Water works, plating shops and teaching laboratories run the same titrations dozens of times a day. They need a 50 ml automatic burette that stands on its own reservoir bottle, refills from it without pouring, and sets its own zero. One hand swirls the flask under the outlet while the other doses, quickly at first and then drop by drop. The drop rate must stay set with the hand away. The outlet must turn to any side, for left-handed and right-handed users.

Titrants are water-based: dilute acids and alkalis, at 15 to 30 °C. They must touch no metal. The outside is wiped with 70% ethanol. If the measuring tube breaks, its pieces should stay together. Parts that wear must be replaceable by the user.

It is a middle-priced working instrument, made at 5,000 a year by a plastics moulder with a small glass workshop. Side cores in the moulds move only square to the mould's four sides, and the finest thread the shop can mould has a 0.75 mm pitch.

| Property | Target or limit |
|---|---|
| Delivered volume | 50 ml, within 0.075 ml |
| Scale | 0.1 ml steps, marks at least 0.9 mm apart |
| Self-set zero | within 0.03 ml |
| Smallest dose | one drop, 0.06 ml or less |
| Reservoir | takes a whole 1-litre flask of titrant |
| Height | 1,020 mm at most |
| Foot on the bench | 160 mm across at most |
| Stability | stands on a 10° slope, tube full and reservoir used up |
| Outlet above bench | at least 115 mm, for a hand-held 100 ml flask 105 mm high |
| Force to refill | 60 N at most, one hand |
| Force for fast dosing | 20 N at most |
| Shut outlet | holds a full tube without dripping |
| Empty mass | 350 g at most |

The designer's answer:

**What the brief comes down to**

Three things decide the layout: a long thin measuring tube, a light base under it, and liquid that has to be lifted nearly a metre by hand. The worst case for tipping is a full tube over an almost empty bottle. The worst case for filling is the same empty bottle, where the lift is greatest.

**Decisions**

1. **Bore of the measuring tube: 11 mm.** This gives 95.0 mm² and 1.05 mm per 0.1 ml, so the scale is 526 mm long. A 12 mm bore gives only 0.88 mm between marks. A 10 mm bore lengthens the scale by 110 mm and takes the height to about 1,030 mm. Both break a limit.

2. **Squeeze the reservoir to fill.** A pump with check valves would add wetted parts that stick. A soft LDPE bottle is both reservoir and pump. The lift from the tube's foot to the top of the bow is about 0.90 m, or 0.90 × 9.81 = 8.8 kPa. With a litre of air in the bottle, that pressure alone takes up about 80 ml of squeeze. Filling may therefore need more than one squeeze, which does no harm because liquid already in the burette stays there.

3. **Fill from above and zero by suction.** Filling from below would need a second valve and an overflow. Here a 5 mm zeroing tube hangs inside the burette's head. The user fills a little past zero and lets go, and the bottle sucks the excess back until the tube's mouth draws air. Liquid clings to the mouth until the level is a little lower, so the zero line lies 2.3 mm below it. A 2 mm vent in the head lets air in and out.

4. **Burette beside the neck, filling tube down the bottle's axis.** The valve clips round the neck with the burette 35 mm off axis. The whole head, with the filling tube, turns about that axis, so the outlet aims anywhere. A burette on top of the cap would need an outlet reaching out over the shoulder.

5. **A weighted foot, 137 mm across.** The bottle's flat base reaches only 39.5 mm from its axis, 4.5 mm past the burette, so alone it would tip far short of 10°. A 160 mm foot would be steadier, but its rim would lie 11 mm beyond the jet, further under the flask. Instead the foot and floor are 4 mm thick as ballast, against 2.7 mm at the cup's rim, and a 50 g ring of stainless steel wire sits in the hollow under the foot. Without the ring, a full tube on a dry bottle would tip at 9.6°. Eight thin ribs grip the bottle.

6. **A pinch valve instead of a stopcock.** At the pinch, only the 4 × 6 mm silicone hose touches the titrant, and it can be changed by hand. The hose runs through a window in the button. A spring pushes the button outward, and a ridge in the window flattens the hose against a 3 mm brass pin. The spring's rate is about 1 N/mm: 12 N at 20 mm with the valve shut, 17.6 N at 14.5 mm with the button fully in. In bending the pin sees 12 × 15.6 / 4 = 47 N mm, or 18 MPa. A slot in the button meets the pin when 1.4 mm is left for two 1 mm walls, so the hose is not cut.

7. **A micro screw on a folding yoke.** For fast work the yoke hangs down and the thumb has the button. Raised, it puts a screw in front of the button, and each turn moves the button 0.75 mm. The screw's axis crosses the pin's, so its thrust does not turn the yoke. Pegs in the arms snap over humps in the valve body to hold it up. The thread is M4.5 × 0.75, since standard M4 has a 0.7 mm pitch, finer than the shop can mould. The button's face is curved about the pin at 21 mm radius, so the screw's pad swings past without opening the valve.

8. **A sheathed glass tube.** Borosilicate glass keeps its bore and resists the titrants. FEP shrink film holds the pieces if it breaks, and pads the glass in its socket. It laps the shoulder at the tube's foot and runs up to the one at its head, with a 4 mm hole round the vent.

**How each piece is made**

- **Stand, cap, valve body (PP), button, yoke (acetal), micro screw (PA6), jet (PP):** injection moulded. At 5,000 a year the moulds pay, and the shapes need draft and even walls.
- **Valve body's outlet:** it slants at 27°, which a square-moving core cannot draw. A 2.5 mm slot is cored from below and the 7.4 mm bore is then drilled.
- **Bottle:** blow moulded in LDPE, with a round heel. Its mouth is reamed to 23.5 mm for the cap's plug lip.
- **Burette:** drawn tube worked on the glass lathe and annealed. A volume error of 0.15% is only 0.008 mm on the bore, so each tube is calibrated with water before its scale is printed and fired.
- **Filling tube:** extruded LDPE, cut, notched and bent warm. The tightest bend is 11 mm to the centreline.
- **Insert and pin:** brass, turned from bar and cut from wire. Both stay outside the liquid path.
- **Spring:** coiled from 0.7 mm stainless wire.
- **Bought:** silicone hose and FEP shrink tubing, cut from the roll; the steel ring, bent to order from 5 mm stainless wire. The ring is open by 14 mm and bent about 1 mm too small, so it springs onto the stand's collar whatever the moulding's shrinkage.

**Order of assembly**

1. Set the insert in the yoke, run the screw through and hot-stake its tip into the pad, which keeps it captive.
2. Put the spring and then the button into the valve body. Snap on the yoke and press the pin through yoke, body and button.
3. Punch the sheath's hole, hold it over the vent and shrink the film onto the burette from the head down.
4. With the valve open, feed the hose up through the socket, push it onto the glass and draw the burette down into its seat. Cut the hose and fit the jet.
5. Spring the steel ring onto its collar under the foot. Press the bottle into the stand, screw on the cap and clip the valve to the neck.
6. Pass the filling tube through the cap, warm its upper end and push it over the burette's inlet.
7. Test with water, drain, and pack with the valve open so that the hose takes no set.

**Check against the brief**

| Target | Verdict |
|---|---|
| 50 ml within 0.075 ml | To be tested on each tube at calibration |
| Marks at least 0.9 mm apart | Met: 1.05 mm at the nominal bore |
| Zero within 0.03 ml | To be tested; this is 0.3 mm of level |
| Drop of 0.06 ml or less | To be tested, since the tip may wet further up; with water its 2.2 mm rim holds at most π × 2.2 × 0.072 = 0.50 mN, or 0.05 ml |
| Whole litre | Met: about 1.05 litres below the neck |
| Height | Met: 920 mm |
| Foot | Met: 137 mm; the knob overhangs it by 12 mm, or 18 mm when backed out |
| 10° slope | To be tested: estimated 12.3° with the 24 ml that cannot be pumped, and 11.5° on a dry bottle. Without the steel ring a dry bottle would reach only 9.6°, which falls short; the ring adds 50 × 68.5 = 3,400 g mm to the 340 × 50 = 17,000 g mm that hold a full tube on a dry bottle upright |
| Outlet height | Met: 134 mm |
| Refill force | To be tested; estimated 50 N |
| Fast dosing force | To be tested: 17.6 N from the spring, plus friction |
| No drip when shut | To be tested at 7 kPa; the column above the pinch gives 0.62 × 9.81 = 6.1 kPa |
| Empty mass | To be weighed; estimated 338 g, of which the steel ring is 50 g. This leaves only 12 g for thicker walls in the bottle and glass |
| Drop rate stays set | To be tested; the thread should lock itself |
| One hand doses, fast and then by drops | To be tested: raising the yoke takes about 5.8 N, more than the 3.8 N that a full tube on a dry bottle weighs, so the same hand must also hold the valve body |
| Wetted materials | Met: LDPE, PP, glass and silicone, no metal |
| Wiping with 70% ethanol | To be tested; the PA6 screw may swell a little |
| Outlet turns to any side | Met: the clip turns right round the neck |
| Wearing parts replaceable | To be tested; the hose with its jet is 6.9 mm across and passes the 7.4 mm bore |
| Breakage | Missed at the head: the sheath runs past the vent, since one that stopped below it would leave the top 13 mm of the tube bare, but the last 5 mm, the dome, is still bare, and so are the seal and inlet above it. Pieces from there could fall. Before release a trial must settle how the film can be shrunk over the dome and stay there; the model lacks this lap. The sheathed part is to be tested, and the test must also show that no titrant creeps under the film from the hole at the vent |

**Trade-offs accepted**

- About 24 ml stays in the bottle.
- The jet hangs only 21 mm outside the bottle's wall, so the flask must be held tilted.
- The glass stands 18 mm deep in its socket and rises 645 mm above it. A sideways knock at the top is multiplied about 36 times there, and needs a test before release.
- The hose wears and is a spare part.
- LDPE cannot be autoclaved, so the instrument is cleaned by pumping water through it.

design.py (build123d, millimetres) builds the pieces and their assembly, and ends with product, the parts list, where each made piece names the folder of its shop programs. Its other words: bodies: what moves as one, the first standing still; joins: how the copies of a body hold; joints: a tree, each at 0 in the pose drawn; after: joints that move first; holds_by: the pair that keeps a setting, or hand, or load; flexible: thin and springy; stops: copies that meet at the end of a range; followers: pushed along until they touch; springs: their two ends; order: each copy with the way it comes from, and how far; show: about six seconds of the product at work; set: formed after fitting; comes_out: pulls right out; tube: a soft hose that may be pinched shut; in_place: wound, tied or threaded where it sits; yearly: how many are made in a year; spec: the ratings, loads, sizes and flows of such a product; fills: oil, gas, sand, potting or vacuum in a vessel, not drawn.

FILE: design.py
"""Automatic titration burette, Schilling pattern, 50 ml, on a 1 litre squeeze bottle."""
from math import cos, degrees, pi, radians, sin, sqrt, tan

from build123d import *


HEIGHT, DRAFT, PLAY = 920, 0.6, 0.3
SLOPE = tan(radians(DRAFT))
PRESS, GRIP = 0.08, 0.5  # interference on the diameter: between stiff pieces, and where a soft wall or the clip gives

# Stand
FOOT_D, FOOT_H, FOOT_R, CUP_D, CUP_H, CUP_WALL = 137, 12.5, 18, 103, 40, 2.7
FOOT_WALL = 4  # foot, floor and steel ring are the ballast for a full burette on an empty bottle
RING_WIRE, RING_BORE, RING_ARC, RING_Z = 5, CUP_D - 0.07 - PRESS, 345, 5.5  # an open ring, sprung onto the collar under the cup
RIBS, RIB_T = 8, 1.6
FLOOR_Z, DISH, RIB_GRIP = 8, 3, 0.6  # the floor is dished for the base, which bulges when the bottle is squeezed

# Bottle, from its base
BOTTLE_D, BOTTLE_H, SHOULDER_Z, LEDGE_Z, LEDGE_D, NECK_D, COLLAR_D = 95, 210, 112, 183.5, 30, 26, 29
SEAM_W, SEAM_H = 0.4, 0.1
BOTTLE_WALL, HEEL_R = 1.2, 8
THREAD_D, THREAD_PITCH, THREAD_L, THREAD_START = 28, 3, 6, 3.5  # GL28 neck and cap; the plug lip seals in a plain land above the thread
NECK_BORE, MOUTH_D, MOUTH_L = 23.2, 23.5, 5  # the blow pin sizes the neck's bore, and its mouth is reamed for the cap's lip
RIM_Z = FLOOR_Z + BOTTLE_H

# Cap, from its ceiling
CAP_D, CAP_SKIRT, CAP_TOP, CAP_RING_D, CAP_BOSS_H = 32, 12.5, 2.2, 16, 2.2
CAP_RIBS, CAP_RIB_W, CAP_RIB_H = 6, 4.5, 0.8
LIP_L, LIP_T = 4, 1.2  # plug seal in the bottle's mouth
TUBE_GRIP, TUBE_LAND = 0.2, 1  # a narrow land seals on the tube, below its yield, and slips round it as the cap turns

# Valve body, from the point where the burette's axis crosses the button's
AXIS_X, VALVE_Z = -35, 198.5
BLOCK_FRONT, BLOCK_BACK, BLOCK_W, BLOCK_H = -16.5, 11.5, 20, 12.4
SOCKET_D, SOCKET_TOP, SLIT_W, SLIT_L = 18.8, 50, 2.2, 16
CLIP_D, CLIP_H, CLIP_MOUTH, WEB_W = 34.5, 11, 22.5, 15
CLIP_LOW = FLOOR_Z + LEDGE_Z - VALVE_Z
PIN_X, PIN_D, PIN_HOLE, EYE_D = -6, 3, 2.9, 3.2
KNURL_L = 2  # the pin is knurled where it sits in the block's near wall
SEAT_D = 11  # the throat of the cone that the glass stands in
JAW_GRIP = 0.25  # the glass's foot fits the socket at the seat, and its barrel springs only the tips of the jaws

# Outlet sleeve, valve hose and jet; lengths run down the outlet from its knee
OUTLET_ANGLE, SLEEVE_D, SLEEVE_L = 27, 10.5, 33
SLEEVE_BORE, SLEEVE_SLOT = 7.4, 2.5  # side cores draw only square, so the sleeve is cored by a slot on the bottle's side and then drilled
HOSE_D, HOSE_BORE, HOSE_END = 6, 4, 57.5  # silicone tubing 4 x 6, soft and thin enough to close at about 4 N
JET_D, JET_L, TIP_D = 5.5, 17, 2.2
CREST, WAIST = 1.3, 1.1  # olives and barbs, in bores of their hose
BARBS, BARB_L, JET_BORE, ORIFICE = 3, 3.5, 2.8, 0.8  # the jet's shank
HOSE_R = 20  # the hose bends round the pivot pin, which is the valve's anvil
BEND_Z = sqrt((HOSE_R - (HOSE_D + PIN_D) / 2) ** 2 - (HOSE_R + PIN_X) ** 2)
KNEE_Z = BEND_Z - HOSE_R * tan(radians(OUTLET_ANGLE / 2))
OUTLET = Pos(0, 0, KNEE_Z) * Rot(0, 180 + OUTLET_ANGLE, 0)

# Button and spring
BUTTON_FRONT, BUTTON_W, BUTTON_H, PANEL_L, PANEL_W = -22, 15, 8, 7.4, 11.4
BUTTON_BACK, BUTTON_WALL, WINDOW_W, STROKE, OVERTRAVEL = 8.8, 2, 10, 5, 0.5
RIDGE_X = PIN_X + PIN_D / 2 + 0.7 * (HOSE_D - HOSE_BORE) + STROKE  # the spring shuts the hose to about 0.85 of two walls, short of the stop at 0.7
RIDGE_TOP, GATE_Y = 2, 5.5  # the mould's joint lies above the pinch, and its gate on the button's back
SPRING_X, SPRING_D, SPRING_WIRE, SPRING_COILS, SPRING_L, SPRING_FREE, POCKET_D = 5.1, 6, 0.7, 14, 15, 32, 6.6

# Yoke, from the pin; insert and micro screw
YOKE_REACH, YOKE_BAR, YOKE_TAIL, YOKE_ARM, YOKE_H, YOKE_FOLD, BOSS_W = 23, 3.5, 4, 2.5, 11, 46, 9
# Its detent: a peg in each arm snaps over a hump in a groove of the block, whose ramp keeps it against the groove's end
PEG_R, PEG_ANGLE, PEG_D, PEG_IN, GROOVE_DEPTH = 8.7, 24, 3, 1.2, 1.3
RAMP, PEG_LIFT, PEG_PRELOAD = 40, 0.55, 0.3  # degrees; how far each arm is sprung on the hump, and when seated
PEG_X, PEG_Z, RAMP_RUN = -PEG_R * cos(radians(PEG_ANGLE)), -PEG_R * sin(radians(PEG_ANGLE)), 1 / tan(radians(RAMP))
YOKE_W = BLOCK_W + 2 * (PLAY + YOKE_ARM)
SCREW_D, SCREW_PITCH = 4.5, 0.75  # M4.5 for M4, whose pitch is too fine to mould
INSERT_D, INSERT_L, FLANGE_D, FLANGE_T, COUNTERSINK = 6, 6, 7.5, 0.6, 0.25  # turned for that thread, and slimmer than a stock insert
KNOB_D, KNOB_T, KNOB_CROWN, FLUTES, HUB_D, HUB_L, PAD_D, PAD_T = 16, 3.5, 0.5, 48, 8, 6, 7, 1.3
STUD_D, RUN_OUT = 3.5, 0.6  # the tip that is hot-staked into the pad, and the plain shank at each end of the thread
INSERT_X, PAD_X = PIN_X - YOKE_REACH - INSERT_L, BUTTON_FRONT - PAD_T
HUB_X = INSERT_X - FLANGE_T  # the hub lands on the flange before the button bottoms
SHANK_L, SCREW_BACK = PAD_X - HUB_X, PAD_X - INSERT_X - INSERT_L

# Burette and sheath, from the tip of the bottom olive
GLASS_D, BORE, SHEATH_D, ZERO_Z, DOME_Z = 13.5, 11, 14, 603.5, 661
ZERO_TUBE_D, INLET_BORE, BEAD_D, BEAD_L, NIPPLE_L = 5, 2.8, 8, 4.5, 11.5
MENISCUS = 2.3  # the liquid hangs on the zeroing tube until its level is this far below the mouth
OLIVE_Z, OLIVE_L, OLIVE_BORE, FLAME_R = VALVE_Z + 18, 10, 2.4, 1.25  # high in the socket, so that hose and jet can both be gripped for a change
VENT_Z, VENT_D, VENT_EYE, SHEATH_TOP = 651, 2, 4, DOME_Z - 5  # the eye is the sheath's hole round the vent; the barrel is still straight at the sheath's top
TAPER_D, TAPER_L, TAPER_RISE = 12.9, 16, 5  # the foot, tooled to size in the flame; it widens to the barrel at its top
BARREL_Z, MOUTH_Z, SEAL_Z, INLET_Z = OLIVE_L + (TAPER_D - WAIST * HOSE_BORE) / 2, ZERO_Z + MENISCUS, DOME_Z - 5, DOME_Z + BEAD_L
SEAT_Z, GRIP_Z, GLASS_WALL = OLIVE_Z + BARREL_Z - VALVE_Z, BARREL_Z + TAPER_L, (GLASS_D - BORE) / 2
CAPACITY, DIVISIONS, TICK_W, TICK_DEPTH = 50, 500, 0.3, 0.04  # the marks are enamel fired into unscored glass, drawn as engraved
TICK_PITCH = CAPACITY * 1000 / (pi * BORE**2 / 4) / DIVISIONS  # for the nominal bore
TICKS = {arc: [ZERO_Z - k * TICK_PITCH for k in marks] for arc, marks in  # degrees round the tube at 1, 0.5 and 0.1 ml
         ((360, range(0, DIVISIONS + 1, 10)), (120, range(5, DIVISIONS, 10)), (60, [k for k in range(DIVISIONS) if k % 5]))}

# Filling tube, 4.5 x 6.5; its bow is (radius, angle) from the burette onward
TUBE_D, TUBE_BORE, BOW = 6.5, 4.5, [(40, 24), (11, 126), (55, 24)]
TUBE_START, TUBE_END = OLIVE_Z + INLET_Z, FLOOR_Z + BOTTLE_WALL + 2
NOTCH_D = 4  # a half-round notch across its foot keeps the return open when suction draws the bottle's base against it


def olive(bore, length):
    """Two round beads for a hose of this bore, as (r, z) from root to tip."""
    waist, crest = WAIST * bore / 2, CREST * bore / 2
    return [(waist, 0, FLAME_R), (crest, 0.2 * length, FLAME_R), (waist, 0.55 * length, FLAME_R), (crest, 0.65 * length, FLAME_R), (bore / 2 - 0.1, length)]


# The glass as (r, z), with its inside corners rounded: olive, cone, foot, barrel, dome, the ring seal's bead and the inlet olive
GLASS_OUTER = [(0, 0), *[(r, OLIVE_L - z, *corner) for r, z, *corner in olive(HOSE_BORE, OLIVE_L)[::-1]], (TAPER_D / 2, BARREL_Z, FLAME_R), (TAPER_D / 2, GRIP_Z - TAPER_RISE, 10),
               (GLASS_D / 2, GRIP_Z), (GLASS_D / 2, DOME_Z - 2.5, 4), (BEAD_D / 2 - 1, DOME_Z, FLAME_R), (BEAD_D / 2 + 0.2, DOME_Z + BEAD_L / 2, FLAME_R),
               *[(r, INLET_Z + z, *corner) for r, z, *corner in olive(TUBE_BORE, NIPPLE_L)], (0, INLET_Z + NIPPLE_L)]
GLASS_ROOM = [(0, -1), (OLIVE_BORE / 2, -1), (OLIVE_BORE / 2, OLIVE_L + 0.7, 2), (TAPER_D / 2 - GLASS_WALL, BARREL_Z + 0.5, FLAME_R), (TAPER_D / 2 - GLASS_WALL, GRIP_Z - TAPER_RISE),
              (BORE / 2, GRIP_Z, 10), (BORE / 2, DOME_Z - 3.2, 2.7), (ZERO_TUBE_D / 2, DOME_Z - 1.2, 1.1), (ZERO_TUBE_D / 2, SEAL_Z),
              (INLET_BORE / 2, SEAL_Z), (INLET_BORE / 2, INLET_Z + NIPPLE_L + 1), (0, INLET_Z + NIPPLE_L + 1)]


def turned(*points):
    """A solid about Z from (r, z) corners; a third number rounds that corner."""
    with BuildPart() as solid:
        with BuildSketch(Plane.XZ) as section:
            Polygon(*[p[:2] for p in points], align=None)
            for r, z, radius in (p for p in points if len(p) == 3):
                fillet(section.vertices().sort_by_distance((r, z, 0))[0], radius)
        revolve(axis=Axis.Z)
    return solid.part


def slab(x0, x1, z0, z1, width):
    """A bar along Y, drafted both ways from the middle plane; its sizes hold at its sides."""
    grow = width * SLOPE
    with BuildPart() as solid:
        with BuildSketch(Plane.XZ), Locations(((x0 + x1) / 2, (z0 + z1) / 2)):
            RectangleRounded(x1 - x0 + grow, z1 - z0 + grow, 0.6)
        extrude(amount=width / 2, both=True, taper=DRAFT)
    return solid.part


def make_stand():
    foot, cup, wall = FOOT_D / 2, CUP_D / 2, FOOT_WALL
    lean, inside, heel = (CUP_H - FLOOR_Z) * SLOPE, cup - CUP_WALL, BOTTLE_D / 2 - HEEL_R - 2
    with BuildPart() as stand:
        # Cup and flared foot, hollow below
        with BuildSketch(Plane.XZ) as section:
            with BuildLine():
                Polyline((cup + lean, FOOT_H), (cup, CUP_H), (inside, CUP_H), (inside - lean, FLOOR_Z), (heel, FLOOR_Z), (heel / 2, FLOOR_Z - DISH), (0, FLOOR_Z - DISH),
                         (0, FLOOR_Z - DISH - wall), (heel / 2, FLOOR_Z - DISH - wall), (heel, FLOOR_Z - wall), (cup - 0.05, FLOOR_Z - wall), (cup, FOOT_H - wall))
                RadiusArc((cup, FOOT_H - wall), (foot - wall, 0), FOOT_R - wall)
                rim = Polyline((foot - wall, 0), (foot, 0), (foot - 0.02, 1.2))
                RadiusArc(rim @ 1, (cup + lean, FOOT_H), -FOOT_R)
            make_face()
            for r, z, radius in ((cup, FOOT_H, 2), (inside, FLOOR_Z, 1), (cup, FLOOR_Z - wall, 1), (cup, FOOT_H - wall, 1)):
                fillet(section.vertices().sort_by_distance((r, z, 0))[0], radius)
        revolve(axis=Axis.Z)
        # Ribs spring the bottle's wall in; its round heel is the lead-in
        grip = BOTTLE_D / 2 - RIB_GRIP
        with BuildSketch(Plane.XY.offset(FLOOR_Z - 1)), PolarLocations(grip, RIBS, start_angle=30):
            Rectangle(cup - 0.7 - grip, RIB_T, align=(Align.MIN, Align.CENTER))
        extrude(amount=CUP_H - FLOOR_Z + 1, taper=DRAFT)
    return stand.part


def make_steel_ring():
    # As sprung onto the stand
    with BuildPart() as ring:
        with BuildSketch(Plane.XZ), Locations(((RING_BORE + RING_WIRE) / 2, 0)):
            Circle(RING_WIRE / 2)
        revolve(axis=Axis.Z, revolution_arc=RING_ARC)
    return ring.part


def bottle_form(top=BOTTLE_H, wall=0):
    """The bottle's outside or, given its wall, the room in it."""
    body, heel, neck, bead = BOTTLE_D / 2 - wall, BOTTLE_D / 2 - HEEL_R, NECK_D / 2, LEDGE_Z + CLIP_H + 0.1
    ledge, land, crest = (LEDGE_D / 2 - wall / 2, LEDGE_Z - wall), BOTTLE_H - THREAD_START, THREAD_D / 2
    if wall:
        finish = [(neck - wall / 2, LEDGE_Z - 0.8 * wall), (NECK_BORE / 2, LEDGE_Z), (NECK_BORE / 2, BOTTLE_H - MOUTH_L), (MOUTH_D / 2, BOTTLE_H - MOUTH_L), (MOUTH_D / 2, top)]
    else:
        finish = [(neck, LEDGE_Z), (neck, bead), (COLLAR_D / 2, bead + 0.1), (COLLAR_D / 2, bead + 1.8), (crest, bead + 2.3), (crest, land), (neck, land + 1), (neck, top)]
    with BuildPart() as form:
        with BuildSketch(Plane.XZ):
            with BuildLine():
                Line((0, wall), (heel, wall))  # a flat base
                TangentArc((heel, wall), (body, HEEL_R), tangent=(1, 0))
                Line((body, HEEL_R), (body, SHOULDER_Z))
                TangentArc((body, SHOULDER_Z), ledge, tangent=(0, 1))
                Polyline(ledge, *finish, (0, top), (0, wall))
            make_face()
        revolve(axis=Axis.Z)
    return form.part


def make_bottle():
    with BuildPart() as bottle:
        # The mould's seam, then the wall
        with Locations((0, 0, LEDGE_Z / 2)):
            Box(SEAM_W, FOOT_D, LEDGE_Z - 2)
        add(bottle_form(wall=-SEAM_H), mode=Mode.INTERSECT)
        add(bottle_form())
        add(bottle_form(BOTTLE_H + 1, BOTTLE_WALL), mode=Mode.SUBTRACT)
    return bottle.part


def make_cap():
    outer, thread, ring, boss = CAP_D / 2, THREAD_D / 2, CAP_RING_D / 2, CAP_TOP + CAP_BOSS_H
    hole, lip = (TUBE_D - TUBE_GRIP) / 2, (MOUTH_D + GRIP) / 2
    with BuildPart() as cap:
        add(turned((thread + 0.25, -CAP_SKIRT), (outer + 0.15, -CAP_SKIRT), (outer - 0.05, CAP_TOP, 0.8),  # skirt
                   (ring + 1, CAP_TOP), (ring + 0.5, CAP_TOP + 0.5), (ring - 0.5, CAP_TOP + 0.5), (ring - 1, CAP_TOP),  # raised ring
                   (hole + 2.3, CAP_TOP), (hole + 1, boss), (hole + 0.4, boss), (hole, boss - 0.7), (hole, boss - 0.7 - TUBE_LAND), (hole + 0.8, 0),  # collar that seals on the tube
                   (lip - LIP_T - 0.1, 0, 0.6), (lip - LIP_T, -LIP_L), (lip - GRIP, -LIP_L), (lip, 1.5 - LIP_L), (lip, 0),  # plug lip
                   (thread, 0), (thread, -THREAD_START - THREAD_L)))
        # Grip ribs, and a lug at the foot of one
        with BuildSketch(Plane.XY.offset(-CAP_SKIRT)), PolarLocations(outer, CAP_RIBS):
            RectangleRounded(2 * CAP_RIB_H, CAP_RIB_W, 0.5)
        extrude(amount=CAP_SKIRT + CAP_TOP - 0.5, taper=DRAFT)
        with BuildSketch(Plane.XY.offset(-CAP_SKIRT)), Locations((outer + CAP_RIB_H, 0)):
            RectangleRounded(2.6, 2, 0.5)
        extrude(amount=3, taper=3)
    return cap.part


def socket_core(reach=1):
    """The socket's bore, its seat for the glass, and the two slits that let it spring."""
    bore, seat, top = (SHEATH_D - JAW_GRIP) / 2 - TAPER_L * SLOPE, SEAT_D / 2, SOCKET_TOP + reach
    mouth, root = bore + (SOCKET_TOP - SEAT_Z - 1) * SLOPE, SOCKET_TOP - SLIT_L + 0.6
    with BuildPart() as core:
        add(turned((0, 0), (seat - 0.3, 0), (seat, SEAT_Z - 0.1 - bore + seat), (bore, SEAT_Z - 0.1), (mouth, SOCKET_TOP - 1), (mouth + 0.4, SOCKET_TOP), (mouth + 0.4, top), (0, top)))
        with BuildSketch(Plane.XZ):
            with BuildLine():
                sides = Polyline((0.6, root), (SLIT_W / 2, SOCKET_TOP), (SLIT_W / 2, top), (-SLIT_W / 2, top), (-SLIT_W / 2, SOCKET_TOP), (-0.6, root))
                TangentArc(sides @ 1, sides @ 0, tangent=sides % 1)
            make_face()
        extrude(amount=SOCKET_D / 2 + 1, both=True)
    return core.part


def channel_core(reach=1):
    # The button's channel; behind it the spring's pocket, and room for the stub of the button's gate
    end = BUTTON_BACK + OVERTRAVEL
    with BuildPart() as core:
        with BuildSketch(Plane.YZ.offset(end)):
            Rectangle(BUTTON_W + PLAY, BUTTON_H + PLAY)
        extrude(amount=BLOCK_FRONT - reach - end, taper=-0.5)
        with BuildSketch(Plane.YZ.offset(end)):
            Circle(POCKET_D / 2)
        extrude(amount=SPRING_X + SPRING_L - end, taper=DRAFT)
        with BuildSketch(Plane.YZ.offset(end)), Locations((GATE_Y, 0)):
            Circle(1.8)
        extrude(amount=0.7, taper=30)
    return core.part


def outlet_core(reach=1):
    # The blade that cores the outlet sleeve from below
    mouth = (OUTLET * Pos(SLEEVE_SLOT / 2, 0, SLEEVE_L + 1)).position
    with BuildPart() as core:
        with BuildSketch(), Locations((mouth.X, 0)):
            Rectangle(SLEEVE_SLOT - mouth.X, SLEEVE_SLOT, align=(Align.MIN, Align.CENTER))
        extrude(amount=-SLEEVE_L - reach, taper=-DRAFT)
        split(bisect_by=Plane(mouth, z_dir=Plane(OUTLET).x_dir), keep=Keep.BOTTOM)
    return core.part


def detent_groove():
    # The peg's groove in the block's +Y side, and the hump across it
    side, low = BLOCK_W / 2, -BLOCK_H / 2
    floor, crest = side - GROOVE_DEPTH, side - PEG_IN + PEG_LIFT
    edge, run = PEG_Z - PEG_D / 2 + PEG_PRELOAD * RAMP_RUN, (crest - floor) * RAMP_RUN
    with BuildPart() as groove:
        with BuildSketch(Plane.XZ.offset(-side)):
            with BuildLine(mode=Mode.PRIVATE):
                path = CenterArc((PIN_X, 0), PEG_R, 180 + PEG_ANGLE + degrees(PLAY / 2 / PEG_R), YOKE_FOLD)
            SlotArc(path, PEG_D + PLAY)
        extrude(amount=GROOVE_DEPTH, dir=(0, -1, 0))
        with BuildSketch(Plane.YZ):
            Polygon((floor, low), (crest, low + run), (crest, edge), (floor, edge + run), align=None)
        extrude(amount=BLOCK_FRONT, mode=Mode.SUBTRACT)
    return groove.part


def clip_core(reach=1):
    """The inside of the clip with its flared mouth, and the hollows of its web."""
    mouth, top = CLIP_MOUTH / 2, CLIP_LOW + CLIP_H
    with BuildPart() as core:
        with BuildSketch(Plane.XY.offset(top + 0.5)), Locations((-AXIS_X, 0)):
            Circle((NECK_D - GRIP) / 2)
            Polygon((0, 0), (5, -mouth), (9, -mouth), (CLIP_D / 2, -mouth - 8), (CLIP_D / 2, mouth + 8), (9, mouth), (5, mouth), align=None)
        extrude(amount=-CLIP_H - reach - 0.5)
        with BuildSketch(Plane.XY.offset(top - 2)), Locations((BLOCK_BACK + 4.3, 0)), GridLocations(1, WEB_W - 4.4, 1, 2):
            SlotOverall(9, 1.8)
        extrude(amount=2 - CLIP_H - reach, taper=-DRAFT)
    return core.part


def make_valve_body(drilled=True):
    with BuildPart() as body:
        # C-clip and the web that carries the block
        with BuildSketch(Plane.XY.offset(CLIP_LOW - 1)) as plan:
            with Locations((-AXIS_X, 0)):
                Circle(CLIP_D / 2)
            with Locations((BLOCK_BACK - 1, 0)):
                Rectangle(-AXIS_X - BLOCK_BACK, WEB_W, align=(Align.MIN, Align.CENTER))
            fillet(plan.vertices().filter_by(lambda v: BLOCK_BACK < v.X < -AXIS_X), 2)
        extrude(amount=CLIP_H + 2)
        add(slab(0, CLIP_D - AXIS_X, CLIP_LOW + 0.2, CLIP_LOW + CLIP_H - 0.2, CLIP_D + 1), mode=Mode.INTERSECT)
        # Block, socket and outlet sleeve
        add(slab(BLOCK_FRONT, BLOCK_BACK, -BLOCK_H / 2, BLOCK_H / 2, BLOCK_W))
        add(turned((0, 0), (SOCKET_D / 2, 0), (SOCKET_D / 2, SOCKET_TOP, 0.5), (0, SOCKET_TOP)))
        add(OUTLET * turned((0, 0), (SLEEVE_D / 2, 0), (SLEEVE_D / 2, SLEEVE_L, 0.5), (0, SLEEVE_L)))
        for core in (socket_core(), channel_core(), outlet_core(), clip_core(), detent_groove(), detent_groove().mirror(Plane.XZ)):
            add(core, mode=Mode.SUBTRACT)
        with BuildSketch(Plane.XZ), Locations((PIN_X, 0)):
            Circle(PIN_HOLE / 2)
        extrude(amount=BLOCK_W, both=True, mode=Mode.SUBTRACT)
        if drilled:  # the hose passes with the jet in it
            with BuildSketch(Plane(OUTLET).offset(2)):
                Circle(SLEEVE_BORE / 2)
            extrude(amount=SLEEVE_L, mode=Mode.SUBTRACT)
        # Ejector mark
        with BuildSketch(Plane.XZ.offset(BLOCK_W / 2)), Locations((4.5, -2.2)):
            Circle(2.3)
        extrude(amount=-0.15, mode=Mode.SUBTRACT)
    return body.part


def slot_core(reach=1):
    # The pin's slot through the button; its rear end keeps the ridge from cutting the hose, and the button in
    front, back = PIN_X - OVERTRAVEL - 0.5, PIN_X + STROKE - PLAY / 2
    with BuildPart() as core:
        with BuildSketch(Plane.XZ), Locations(((front + back) / 2, 0)):
            SlotCenterToCenter(back - front, PIN_D + PLAY)
        extrude(amount=BUTTON_W / 2 + reach, both=True)
    return core.part


def head_core():
    # The hollows under the button's head and beside the spring
    with BuildPart() as core:
        with BuildSketch(Plane.XY.offset(-BUTTON_H / 2)):
            with Locations((BUTTON_FRONT + BUTTON_WALL, 0)):
                RectangleRounded(8.5, BUTTON_W - 2 * BUTTON_WALL, 1, align=(Align.MIN, Align.CENTER))
            with Locations((SPRING_X + 1.6, 0)), GridLocations(1, WINDOW_W + 0.4, 1, 2):
                Circle(1.1)
        extrude(amount=BUTTON_H - BUTTON_WALL - 0.2, taper=1)
    return core.part


def pocket_core(reach=1):
    # The spring's pocket in the button
    with BuildPart() as core:
        with BuildSketch(Plane.YZ.offset(SPRING_X)):
            Circle(POCKET_D / 2 - 0.1)
        extrude(amount=BUTTON_BACK + reach - SPRING_X, taper=-DRAFT)
    return core.part


def window_core():
    # The button's window for the hose, with the flat-topped pinch ridge at its back
    half, front = BUTTON_H / 2, PIN_X - 3.5
    with BuildPart() as core:
        with BuildSketch(Plane.XZ) as section:
            Polygon((front - 0.1, -half), (RIDGE_X + 2.6, -half), (RIDGE_X, -1), (RIDGE_X, RIDGE_TOP), (RIDGE_X + 0.2, RIDGE_TOP + 0.6), (RIDGE_X + 2.6, half),
                    (front - 0.1, half), (front, RIDGE_TOP), align=None)
            fillet(section.vertices().sort_by_distance((RIDGE_X, -1, 0))[0], 1.5)
        extrude(amount=WINDOW_W, both=True)
        with BuildSketch(Plane.XY.offset(RIDGE_TOP)):
            Rectangle(-2 * BUTTON_FRONT, WINDOW_W)
        extrude(amount=BUTTON_H, both=True, taper=-DRAFT, mode=Mode.INTERSECT)
    return core.part


def make_button():
    half, pivot = BUTTON_H / 2, PIN_X + STROKE
    with BuildPart() as button:
        with BuildSketch(), Locations((BUTTON_FRONT - 0.1, 0)):
            RectangleRounded(BUTTON_BACK - BUTTON_FRONT + 0.1, BUTTON_W, 1.5, align=(Align.MIN, Align.CENTER))
        extrude(amount=half, both=True, taper=DRAFT)
        fillet(button.edges().group_by(Axis.Z)[-1] + button.edges().group_by(Axis.Z)[0], 0.4)
        # With the valve shut its face is curved about the pin, so that the pad swings past without opening it
        with BuildSketch(Plane.XZ), Locations((pivot, 0)):
            Circle(pivot - BUTTON_FRONT)
        extrude(amount=BUTTON_W, both=True, mode=Mode.INTERSECT)
        # Sunk panel on top
        with BuildSketch(Plane.XY.offset(half)), Locations((BUTTON_FRONT + 1.5, 0)):
            Rectangle(PANEL_L, PANEL_W, align=(Align.MIN, Align.CENTER))
        extrude(amount=-0.4, mode=Mode.SUBTRACT)
        add([window_core(), slot_core(), head_core(), pocket_core()], mode=Mode.SUBTRACT)
    return button.part


def make_spring():
    with BuildPart() as spring:
        with BuildSketch():
            Circle(SPRING_D / 2)
            Circle(SPRING_D / 2 - SPRING_WIRE, mode=Mode.SUBTRACT)
        extrude(amount=SPRING_L)
    return spring.part


def make_pivot_pin():
    with BuildPart() as pin:
        Cylinder(PIN_D / 2, YOKE_W)
        chamfer(pin.edges().filter_by(GeomType.CIRCLE), 0.4)
    return pin.part


def yoke_core():
    """The room between the arms below the pegs, drafted downward."""
    with BuildPart() as core:
        with BuildSketch(Plane.XY.offset(PEG_Z)):
            RectangleRounded(2 * YOKE_REACH + 0.1, BLOCK_W + 2 * PLAY + 0.1, 0.8)
        extrude(amount=-YOKE_H, taper=-DRAFT)
    return core.part


def make_yoke():
    low, inner, outer = -BLOCK_H / 2, BLOCK_W / 2 + PLAY, YOKE_W / 2
    front, boss = -YOKE_REACH - YOKE_BAR, -YOKE_REACH - INSERT_L
    with BuildPart() as yoke:
        with BuildSketch(Plane.XY.offset(low)) as plan:
            Polygon((YOKE_TAIL, inner), (YOKE_TAIL, outer), (front, outer), (front, BOSS_W / 2), (boss, BOSS_W / 2), (boss, 0), (-YOKE_REACH, 0), (-YOKE_REACH, inner), align=None)
            mirror(about=Plane.XZ)
            fillet(plan.vertices().filter_by(lambda v: abs(v.Y) > 1), 0.8)
        extrude(amount=YOKE_H, taper=DRAFT)
        # Detent pegs
        add(yoke_core(), mode=Mode.SUBTRACT)
        peg = turned((0, 0), (PEG_D / 2 - PEG_LIFT * RAMP_RUN, 0), (PEG_D / 2, PEG_LIFT), (PEG_D / 2, YOKE_ARM), (0, YOKE_ARM))
        add([Plane((PEG_X, 0, PEG_Z), z_dir=(0, side, 0)).offset(BLOCK_W / 2 - PEG_IN) * peg for side in (1, -1)])
        # Eyes, and the seat of the insert
        with BuildSketch(Plane.XZ):
            Circle(EYE_D / 2)
        extrude(amount=outer, both=True, mode=Mode.SUBTRACT)
        with BuildSketch(Plane.YZ.offset(boss)):
            Circle((INSERT_D - PRESS) / 2)
        extrude(amount=INSERT_L + 1, mode=Mode.SUBTRACT)
        # Ejector marks
        with BuildSketch(Plane.XY.offset(low + YOKE_H)):
            for x, apart in ((front + YOKE_BAR / 2, BOSS_W + 5), (-YOKE_REACH / 2, inner + outer)):
                with Locations((x, 0)), GridLocations(1, apart, 1, 2):
                    Circle(0.8)
        extrude(amount=-0.1, mode=Mode.SUBTRACT)
    return yoke.part


def make_insert():
    # Drawn at the root of its knurl
    thread, body, sink = SCREW_D / 2, INSERT_D / 2, COUNTERSINK
    return turned((thread, sink - FLANGE_T), (thread + sink, -FLANGE_T), (FLANGE_D / 2, -FLANGE_T), (FLANGE_D / 2, 0), (body, 0),
                  (body, INSERT_L), (thread + sink, INSERT_L), (thread, INSERT_L - sink))


def knob_core():
    # The hollow in the knob's face that keeps the hub from sinking
    return turned((0, -2), (1.7, -2, 0.5), (1.9, -HUB_L - KNOB_T - 1), (0, -HUB_L - KNOB_T - 1))


def make_micro_screw(tip_d=PAD_D):
    """From the hub's face, with the shank along Z. Its tip is staked into the pad once it is through the insert."""
    knob, hub, shank, face, end = KNOB_D / 2, HUB_D / 2, SCREW_D / 2, -HUB_L - KNOB_T, SHANK_L + PAD_T * (PAD_D / tip_d) ** 2
    with BuildPart() as screw:
        add(turned((0, face - KNOB_CROWN), (hub, face - KNOB_CROWN), (knob - 0.05, face, 0.4), (knob, -HUB_L), (hub + 0.1, -HUB_L, 0.5), (hub, 0, 0.3),
                   (shank, 0, 0.4), (shank, SHANK_L), (tip_d / 2, SHANK_L), (tip_d / 2 - 0.05, end, 0.4), (0, end)))
        with BuildSketch(Plane.XY.offset(-HUB_L)), PolarLocations(knob + 0.05, FLUTES, start_angle=180 / FLUTES):
            Circle(0.33)
        extrude(amount=-KNOB_T - KNOB_CROWN, mode=Mode.SUBTRACT)
        add(knob_core(), mode=Mode.SUBTRACT)
    return screw.part


def make_burette():
    with BuildPart() as burette:
        add(turned(*GLASS_OUTER))
        add(turned(*GLASS_ROOM), mode=Mode.SUBTRACT)
        # Zeroing tube
        with BuildSketch(Plane.XY.offset(MOUTH_Z)):
            Circle(ZERO_TUBE_D / 2)
            Circle(INLET_BORE / 2, mode=Mode.SUBTRACT)
        extrude(amount=SEAL_Z - MOUTH_Z)
        # Vent, inside the sheath's eye
        with BuildSketch(Plane.YZ.offset(BORE / 2 - 1)), Locations((0, VENT_Z)):
            Circle(VENT_D / 2)
        extrude(amount=3, mode=Mode.SUBTRACT)
        # Scale, on the button's side
        for arc, heights in TICKS.items():
            with BuildPart(mode=Mode.PRIVATE) as tick:
                with BuildSketch(Plane.XZ.rotated((0, 0, 180 - arc / 2))), Locations((GLASS_D / 2, 0)):
                    Rectangle(2 * TICK_DEPTH, TICK_W)
                revolve(axis=Axis.Z, revolution_arc=arc)
            with Locations([(0, 0, z) for z in heights]):
                add(tick.part, mode=Mode.SUBTRACT, clean=False)
    return burette.part


def make_sheath():
    # As shrunk onto the glass and round its lower shoulder, where it leads into the socket and pads the seat
    outer, inner, foot = SHEATH_D / 2, (GLASS_D - PRESS) / 2, (GLASS_D - TAPER_D) / 2
    with BuildPart() as sheath:
        add(turned((outer - foot - 1.1, BARREL_Z - 1.2), (outer - foot, BARREL_Z - 0.1, FLAME_R + 0.25), (outer - foot, GRIP_Z - TAPER_RISE), (outer, GRIP_Z), (outer, SHEATH_TOP),
                   (inner, SHEATH_TOP), (inner, GRIP_Z), (inner - foot, GRIP_Z - TAPER_RISE), (inner - foot, BARREL_Z, FLAME_R), (inner - foot - 1, BARREL_Z - 1)))
        # Eye round the vent
        with BuildSketch(Plane.YZ), Locations((0, VENT_Z)):
            Circle(VENT_EYE / 2)
        extrude(amount=SHEATH_D, mode=Mode.SUBTRACT)
    return sheath.part


def tube_path():
    """Up from the burette's inlet, over the bow, and by a last easy arc down the bottle's axis."""
    (r0, a0), (r1, _), _ = BOW
    x, z, turn = AXIS_X, HEIGHT - TUBE_D / 2 - r1 - (r0 - r1) * sin(radians(a0)), 0
    with BuildLine(Plane.XZ) as path:
        Line((x, TUBE_START), (x, z))
        for radius, angle in [*BOW, (None, 180 - sum(a for _, a in BOW))]:
            a, b = radians(turn), radians(turn + angle)
            radius = radius or -x / (cos(a) - cos(b))
            end = x + radius * (cos(a) - cos(b)), z + radius * (sin(b) - sin(a))
            RadiusArc((x, z), end, radius)
            (x, z), turn = end, turn + angle
        Line((x, z), (x, TUBE_END))
    return path.wire()


def make_filling_tube(formed=True):
    with BuildPart() as tube:
        with BuildSketch(Plane.XY.offset(TUBE_START)), Locations((AXIS_X, 0)):
            Circle(TUBE_D / 2)
            Circle(TUBE_BORE / 2, mode=Mode.SUBTRACT)
        sweep(path=tube_path())
        with BuildSketch(Plane.XZ), Locations((0, TUBE_END)):
            Circle(NOTCH_D / 2)
        extrude(amount=TUBE_D, both=True, mode=Mode.SUBTRACT)
        if formed:  # its end is pushed on warm, and sets behind both beads of the olive
            root, *beads = [(r - PRESS / 2, z) for r, z, _ in olive(TUBE_BORE, NIPPLE_L)[:-1]]
            inside = [(root[0] + 0.15, 0), *beads, (TUBE_BORE / 2, NIPPLE_L)]
            outside = [(sqrt(r**2 + (TUBE_D**2 - TUBE_BORE**2) / 4), z) for r, z in inside]
            with Locations((AXIS_X, 0, TUBE_START)):
                Cylinder(TUBE_D, 2 * NIPPLE_L, mode=Mode.SUBTRACT)
                add(turned(*outside, *inside[::-1]))
    return tube.part


def hose_end(length, lap):
    """A straight run of hose whose far end is stretched over barbs, which sink into its bore."""
    out, bore, barb = HOSE_D / 2, HOSE_BORE / 2, length - lap
    wide, grip = sqrt(out**2 - bore**2 + (CREST * bore) ** 2), WAIST * bore
    return turned((bore, 0), (out, 0), (out, barb - 0.5), (wide, barb + 1.5), (wide, length), (grip, length), (grip, barb + 1), (bore, barb - 0.5))


def make_valve_hose():
    """As fitted: over the glass olive, round the pin, over the jet."""
    leg = BEND_Z - KNEE_Z
    with BuildPart() as hose:
        with BuildSketch(Plane.XY.offset(BEND_Z)):
            Circle(HOSE_D / 2)
            Circle(HOSE_BORE / 2, mode=Mode.SUBTRACT)
        revolve(axis=Axis((-HOSE_R, 0, BEND_Z), (0, 1, 0)), revolution_arc=OUTLET_ANGLE)
        add(Pos(0, 0, BEND_Z) * hose_end(OLIVE_Z - VALVE_Z + OLIVE_L - BEND_Z, OLIVE_L))
        add(OUTLET * Pos(0, 0, leg) * hose_end(HOSE_END - leg, BARBS * BARB_L))
    return hose.part


def make_jet():
    """From the shoulder that the hose ends on, with the tip along Z."""
    waist, crest, bore = WAIST * HOSE_BORE / 2, CREST * HOSE_BORE / 2, JET_BORE / 2
    barbs = [(r, z - k * BARB_L) for k in range(BARBS, 0, -1) for r, z in ((waist, 0), (crest, BARB_L - 1), (waist, BARB_L - 0.9))]
    return turned((bore + 0.1, -BARBS * BARB_L), *barbs, (waist, 0), (JET_D / 2, 0), (JET_D / 2 - 0.1, 4, 10), (TIP_D / 2, JET_L), (ORIFICE / 2, JET_L), (bore - 0.05, 6))


VALVE, GLASS, ALONG_X = Pos(AXIS_X, 0, VALVE_Z), Pos(AXIS_X, 0, OLIVE_Z), Rot(0, 90, 0)

if __name__ == "__main__":
    assembly = Compound(children=[
        Location() * make_stand(),  # Stand-1
        Pos(0, 0, RING_Z) * make_steel_ring(),  # Steel ring-1
        Pos(0, 0, FLOOR_Z) * make_bottle(),  # Bottle-1
        Pos(0, 0, RIM_Z) * Rot(0, 0, 160) * make_cap(),  # Cap-1
        VALVE * make_valve_body(),  # Valve body-1
        VALVE * make_button(),  # Button-1
        VALVE * Pos(SPRING_X, 0, 0) * ALONG_X * make_spring(),  # Spring-1
        VALVE * Pos(PIN_X, 0, 0) * Rot(90, 0, 0) * make_pivot_pin(),  # Pivot pin-1
        VALVE * Pos(PIN_X, 0, 0) * make_yoke(),  # Yoke-1
        VALVE * Pos(INSERT_X, 0, 0) * ALONG_X * make_insert(),  # Insert-1
        VALVE * Pos(HUB_X, 0, 0) * ALONG_X * make_micro_screw(),  # Micro screw-1
        VALVE * make_valve_hose(),  # Valve hose-1
        VALVE * OUTLET * Pos(0, 0, HOSE_END) * make_jet(),  # Jet-1
        GLASS * make_burette(),  # Burette-1
        GLASS * make_sheath(),  # Sheath-1
        Location() * make_filling_tube(),  # Filling tube-1
    ])


def at(x, y=0, z=0):
    """A point of the valve in the product's frame."""
    return [AXIS_X + x, y, VALVE_Z + z]


def act(name, joint, grip, place, hold, by, curve):
    return {"act": name, "joint": joint, "from": curve[0][0], "to": curve[-1][0], "grip": grip, "at": place, "hold": hold, "by": by, "curve": curve, "source": "worked"}


SCREW_OUT, SCREW_SHUT = (-360 * travel / SCREW_PITCH for travel in (SCREW_BACK, STROKE))
CAP_OFF, LIP_OFF = 360 * THREAD_L / THREAD_PITCH, 360 * (LIP_L - 1.5) / THREAD_PITCH
# The neck's round thread is 1 deep and stands on the full wall; it is drawn plain at its crests
NECK_THREAD = {"male": True, "d": THREAD_D, "pitch": THREAD_PITCH, "from": [0, 0, BOTTLE_H - THREAD_START], "to": [0, 0, BOTTLE_H - THREAD_START - THREAD_L]}
CAP_THREAD = {"male": False, "d": THREAD_D, "pitch": THREAD_PITCH, "from": [0, 0, -THREAD_START - THREAD_L], "to": [0, 0, -THREAD_START]}
SCREW_THREAD = {"male": True, "d": SCREW_D, "pitch": SCREW_PITCH, "from": [0, 0, SHANK_L - RUN_OUT], "to": [0, 0, RUN_OUT]}
WHITE, RED, NATURAL = "#f6f3ee plastic", "#d9260f plastic", "#dde0e5 translucent plastic"
# Where the hand takes hold, what the other hand holds, and what resists
AT_CAP = ("cap", "Cap-1", [0, -CAP_D / 2, RIM_Z - CAP_SKIRT / 2], "Bottle-1", [["Cap-1", "Bottle-1"], ["Cap-1", "Filling tube-1"]])
AT_KNOB = ("screw", "Micro screw-1", at(HUB_X - HUB_L - KNOB_T / 2, -KNOB_D / 2), "Valve body-1", ["Spring-1", ["Micro screw-1", "Insert-1"]])
AT_YOKE = ("yoke", "Yoke-1", at(PIN_X - YOKE_REACH, -YOKE_W / 2), "Valve body-1", [["Valve body-1", "Yoke-1"]])
BOTTLE_SIDE = [0, -BOTTLE_D / 2, (CUP_H + FLOOR_Z + SHOULDER_Z) / 2]

product = {
    "name": "Automatic titration burette, 50 ml, with reservoir bottle",
    "yearly": 5000,
    "pieces": {
        "Stand": {"folder": "stand", "material": "PP", "finish": WHITE},
        "Steel ring": {"bought": "open ring of 5 mm stainless wire, bent to a bore of 102", "material": "stainless steel 304", "finish": "stainless steel", "grams": 50},
        "Bottle": {"folder": "bottle", "material": "LDPE", "finish": NATURAL, "flexible": True, "threads": [NECK_THREAD]},
        "Cap": {"folder": "cap", "material": "PP", "finish": "#ebe9e8 translucent plastic", "threads": [CAP_THREAD]},
        "Valve body": {"folder": "valve_body", "material": "PP", "finish": WHITE},
        "Button": {"folder": "button", "material": "acetal (POM)", "finish": RED},
        "Spring": {"folder": "spring", "material": "stainless spring steel 301", "finish": "stainless steel"},
        "Pivot pin": {"folder": "pivot_pin", "material": "brass C260", "finish": "brass"},
        "Yoke": {"folder": "yoke", "material": "acetal (POM)", "finish": WHITE},
        "Insert": {"folder": "insert", "material": "brass C360", "finish": "brass",
                   "threads": [{"male": False, "d": SCREW_D, "pitch": SCREW_PITCH, "from": [0, 0, -FLANGE_T], "to": [0, 0, INSERT_L]}]},
        "Micro screw": {"folder": "micro_screw", "material": "PA6", "finish": RED, "set": True, "threads": [SCREW_THREAD]},
        "Valve hose": {"bought": "silicone tubing 4 x 6, 50 Shore A, cut to 84", "material": "silicone", "finish": NATURAL, "grams": 1.3, "tube": HOSE_D},
        "Jet": {"folder": "jet", "material": "PP medical", "finish": NATURAL},
        "Burette": {"folder": "burette", "material": "borosilicate glass 3.3", "finish": "clear"},
        "Sheath": {"bought": "FEP heat-shrink tubing, bore 15 shrinking to 10, wall 0.3, cut to 643 and punched for the vent", "material": "FEP", "finish": "clear", "grams": 17, "flexible": True},
        "Filling tube": {"folder": "filling_tube", "material": "LDPE", "finish": NATURAL, "flexible": True, "set": True},
    },
    "bodies": {
        "frame": ["Stand-1", "Steel ring-1", "Bottle-1"],
        "cap": ["Cap-1"],
        "head": ["Valve body-1", "Pivot pin-1", "Spring-1", "Valve hose-1", "Jet-1", "Burette-1", "Sheath-1", "Filling tube-1"],
        "button": ["Button-1"],
        "yoke": ["Yoke-1", "Insert-1"],
        "screw": ["Micro screw-1"],
    },
    "joins": [["Steel ring-1", "Stand-1", "press"], ["Bottle-1", "Stand-1", "press"], ["Valve body-1", "Bottle-1", "snap"], ["Pivot pin-1", "Valve body-1", "press"],
              ["Insert-1", "Yoke-1", "press"], ["Sheath-1", "Burette-1", "press"], ["Sheath-1", "Valve body-1", "clamp"],
              ["Valve hose-1", "Burette-1", "press"], ["Jet-1", "Valve hose-1", "press"], ["Filling tube-1", "Burette-1", "press"]],
    "joints": [
        # Off its thread, the cap stays on the filling tube and is lifted away with it
        {"name": "cap", "type": "screw", "on": "frame", "moves": "cap", "at": [0, 0, RIM_Z], "axis": [0, 0, 1], "pitch": THREAD_PITCH, "range": [0, CAP_OFF], "comes_out": True},
        {"name": "aim", "type": "hinge", "on": "frame", "moves": "head", "at": [0, 0, VALVE_Z], "axis": [0, 0, 1], "holds_by": ["Valve body-1", "Bottle-1"]},
        {"name": "yoke", "type": "hinge", "on": "head", "moves": "yoke", "at": at(PIN_X), "axis": [0, -1, 0], "range": [0, YOKE_FOLD], "after": {"screw": SCREW_OUT},
         "holds_by": ["Valve body-1", "Yoke-1"]},
        {"name": "screw", "type": "screw", "on": "yoke", "moves": "screw", "at": at(INSERT_X), "axis": [1, 0, 0], "pitch": SCREW_PITCH, "range": [SCREW_OUT, 0]},
        {"name": "button", "type": "slide", "on": "head", "moves": "button", "at": at(0), "axis": [1, 0, 0], "range": [-STROKE, OVERTRAVEL],
         "after": {"screw": SCREW_OUT, "yoke": YOKE_FOLD}},
    ],
    "stops": [
        {"joint": "cap", "at": 0, "between": ["Cap-1", "Bottle-1"]},
        {"joint": "yoke", "at": 0, "between": ["Yoke-1", "Valve body-1"]}, {"joint": "yoke", "at": YOKE_FOLD, "between": ["Yoke-1", "Valve body-1"]},
        {"joint": "screw", "at": SCREW_OUT, "between": ["Micro screw-1", "Insert-1"]}, {"joint": "screw", "at": 0, "between": ["Micro screw-1", "Insert-1"]},
        # With a hose fitted, its flattened walls stop the button about 0.3 before the pin does
        {"joint": "button", "at": -STROKE, "between": ["Button-1", "Pivot pin-1"]}, {"joint": "button", "at": OVERTRAVEL, "between": ["Button-1", "Valve body-1"]},
    ],
    "followers": [{"joint": "button", "between": ["Button-1", "Micro screw-1"], "toward": -1}],
    "springs": [{"copy": "Spring-1", "from": ["button", at(SPRING_X)], "to": ["head", at(SPRING_X + SPRING_L)]}],
    "fills": [{"in": "Bottle-1", "of": "water", "litres": 1}],
    "order": [
        {"put": ["Stand-1"]},
        {"put": ["Steel ring-1"], "from": [0, 0, -1], "travel": 20},
        {"put": ["Bottle-1"], "from": [0, 0, 1], "travel": 40},
        {"put": ["Cap-1"], "from": [0, 0, 1], "travel": 20},
        {"group": "yoke", "steps": [
            {"put": ["Yoke-1"]},
            {"put": ["Insert-1"], "from": [-1, 0, 0], "travel": 10},
            {"put": ["Micro screw-1"], "from": [-1, 0, 0], "travel": 25}]},
        {"group": "glass", "steps": [
            {"put": ["Burette-1"]},
            {"put": ["Sheath-1"], "from": [0, 0, -1], "travel": 670}]},
        {"group": "head", "steps": [
            {"put": ["Valve body-1"]},
            {"put": ["Spring-1"], "from": [-1, 0, 0], "travel": 40},
            {"put": ["Button-1"], "from": [-1, 0, 0], "travel": 30},
            {"put": ["@yoke"], "path": [[0, 0, -5], [-30, 0, 0]]},
            {"put": ["Pivot pin-1"], "from": [0, -1, 0], "travel": 30},
            # The hose comes up through the open valve from the roll, takes the olive above the socket, draws the glass down and is then cut to length
            {"put": ["@glass"], "from": [0, 0, 1], "travel": 45},
            {"put": ["Valve hose-1"], "in_place": "threaded"},
            {"put": ["Jet-1"], "from": list(Plane(OUTLET).z_dir), "travel": 15}]},
        {"put": ["@head"], "from": [-1, 0, 0], "travel": 70},
        {"put": ["Filling tube-1"], "from": [0, 0, 1], "travel": 900},
    ],
    "show": [{"move": {"screw": SCREW_OUT}, "seconds": 1.5}, {"move": {"yoke": YOKE_FOLD}, "seconds": 0.8}, {"move": {"button": OVERTRAVEL}, "seconds": 0.6},
             {"move": {"button": -STROKE}, "seconds": 0.6}, {"move": {"yoke": 0}, "seconds": 0.8}, {"move": {"screw": 0}, "seconds": 1.7}],
    "spec": {
        "size": [None, FOOT_D, HEIGHT], "grams": 338 + 1000,
        "mates": [],
        "wetted": ["Bottle-1", "Cap-1", "Filling tube-1", "Burette-1", "Valve hose-1", "Jet-1"], "meets": ["water", "dilute acid", "dilute alkali", "ethanol"], "range_c": [15, 30], "bar": 0.1,
        "loads": [{"in": "Bottle-1", "bar": 0.1}, {"joint": "button", "newtons": 25}],
        "work": [{"drive": "screw", "by": "finger", "out": "button", "travel": STROKE, "newtons": 20}],
        "flows": [
            {"of": "water", "bar": 0.1, "in": [0, 0, TUBE_END + NOTCH_D / 2 + 1], "out": [AXIS_X, 0, OLIVE_Z + ZERO_Z - 2], "bore": 2},
            {"of": "water", "bar": 0.07, "in": at(0, 0, SOCKET_TOP), "out": list((VALVE * OUTLET * Pos(0, 0, HOSE_END + JET_L - 1)).position),
             "open": {"button": 0}, "shut": {"screw": SCREW_OUT, "button": -STROKE}, "bore": 0.7}],
        "acts": [
            act("screw cap open", *AT_CAP, [[0, 600], [20, 320], [LIP_OFF, 120], [LIP_OFF + 60, 30], [CAP_OFF, 30]]),
            act("screw cap close", *AT_CAP, [[CAP_OFF, 30], [LIP_OFF + 60, 30], [LIP_OFF, 120], [20, 320], [0, 1200]]),
            act("aim the jet", "aim", "Valve body-1", at(0, -SOCKET_D / 2, SEAT_Z), "Bottle-1", [["Valve body-1", "Bottle-1"], ["Cap-1", "Filling tube-1"]], [[0, 4.5], [3, 3.7], [90, 3.7]]),
            act("back the micro screw out", *AT_KNOB, [[0, 15], [SCREW_SHUT + 500, 8], [SCREW_SHUT, 1], [SCREW_OUT, 1]]),
            {"act": "squeeze the bottle to fill", "mate": "hand", "grip": "Bottle-1", "at": BOTTLE_SIDE, "hold": "Valve body-1", "by": ["Bottle-1", "back pressure"],
             "curve": [[0, 0], [5, 22], [10, 38], [20, 50]], "source": "worked"},
            act("fold the yoke down", *AT_YOKE, [[0, 4.1], [2, 7.6], [3, 1.3], [22, 1.3], [23, -2.5], [29, 0], [YOKE_FOLD, 0]]),
            # One hand doses: its thumb is on the button and its fingers are behind the socket
            act("press the button to dose", "button", "Button-1", at(BUTTON_FRONT), "Valve body-1", ["Spring-1"], [[-STROKE, 1], [1 - STROKE, 10], [0, 17.1], [OVERTRAVEL, 17.6]]),  # less the hose's push
            act("raise the yoke", *AT_YOKE, [[YOKE_FOLD, 0.1], [29, 0.1], [22, 5.8], [21, 1.4], [3, 1.4], [2, -3.3], [0, -1.8]]),
            act("dose with the micro screw", *AT_KNOB, [[SCREW_OUT, 1], [SCREW_SHUT, 1], [SCREW_SHUT + 500, 10], [0, 19]]),
            {"act": "lift", "mate": "bench", "grip": "Bottle-1", "at": BOTTLE_SIDE, "by": [], "curve": [[0, 3.3], [100, 3.3]], "source": "worked"},  # empty
        ],
    },
}
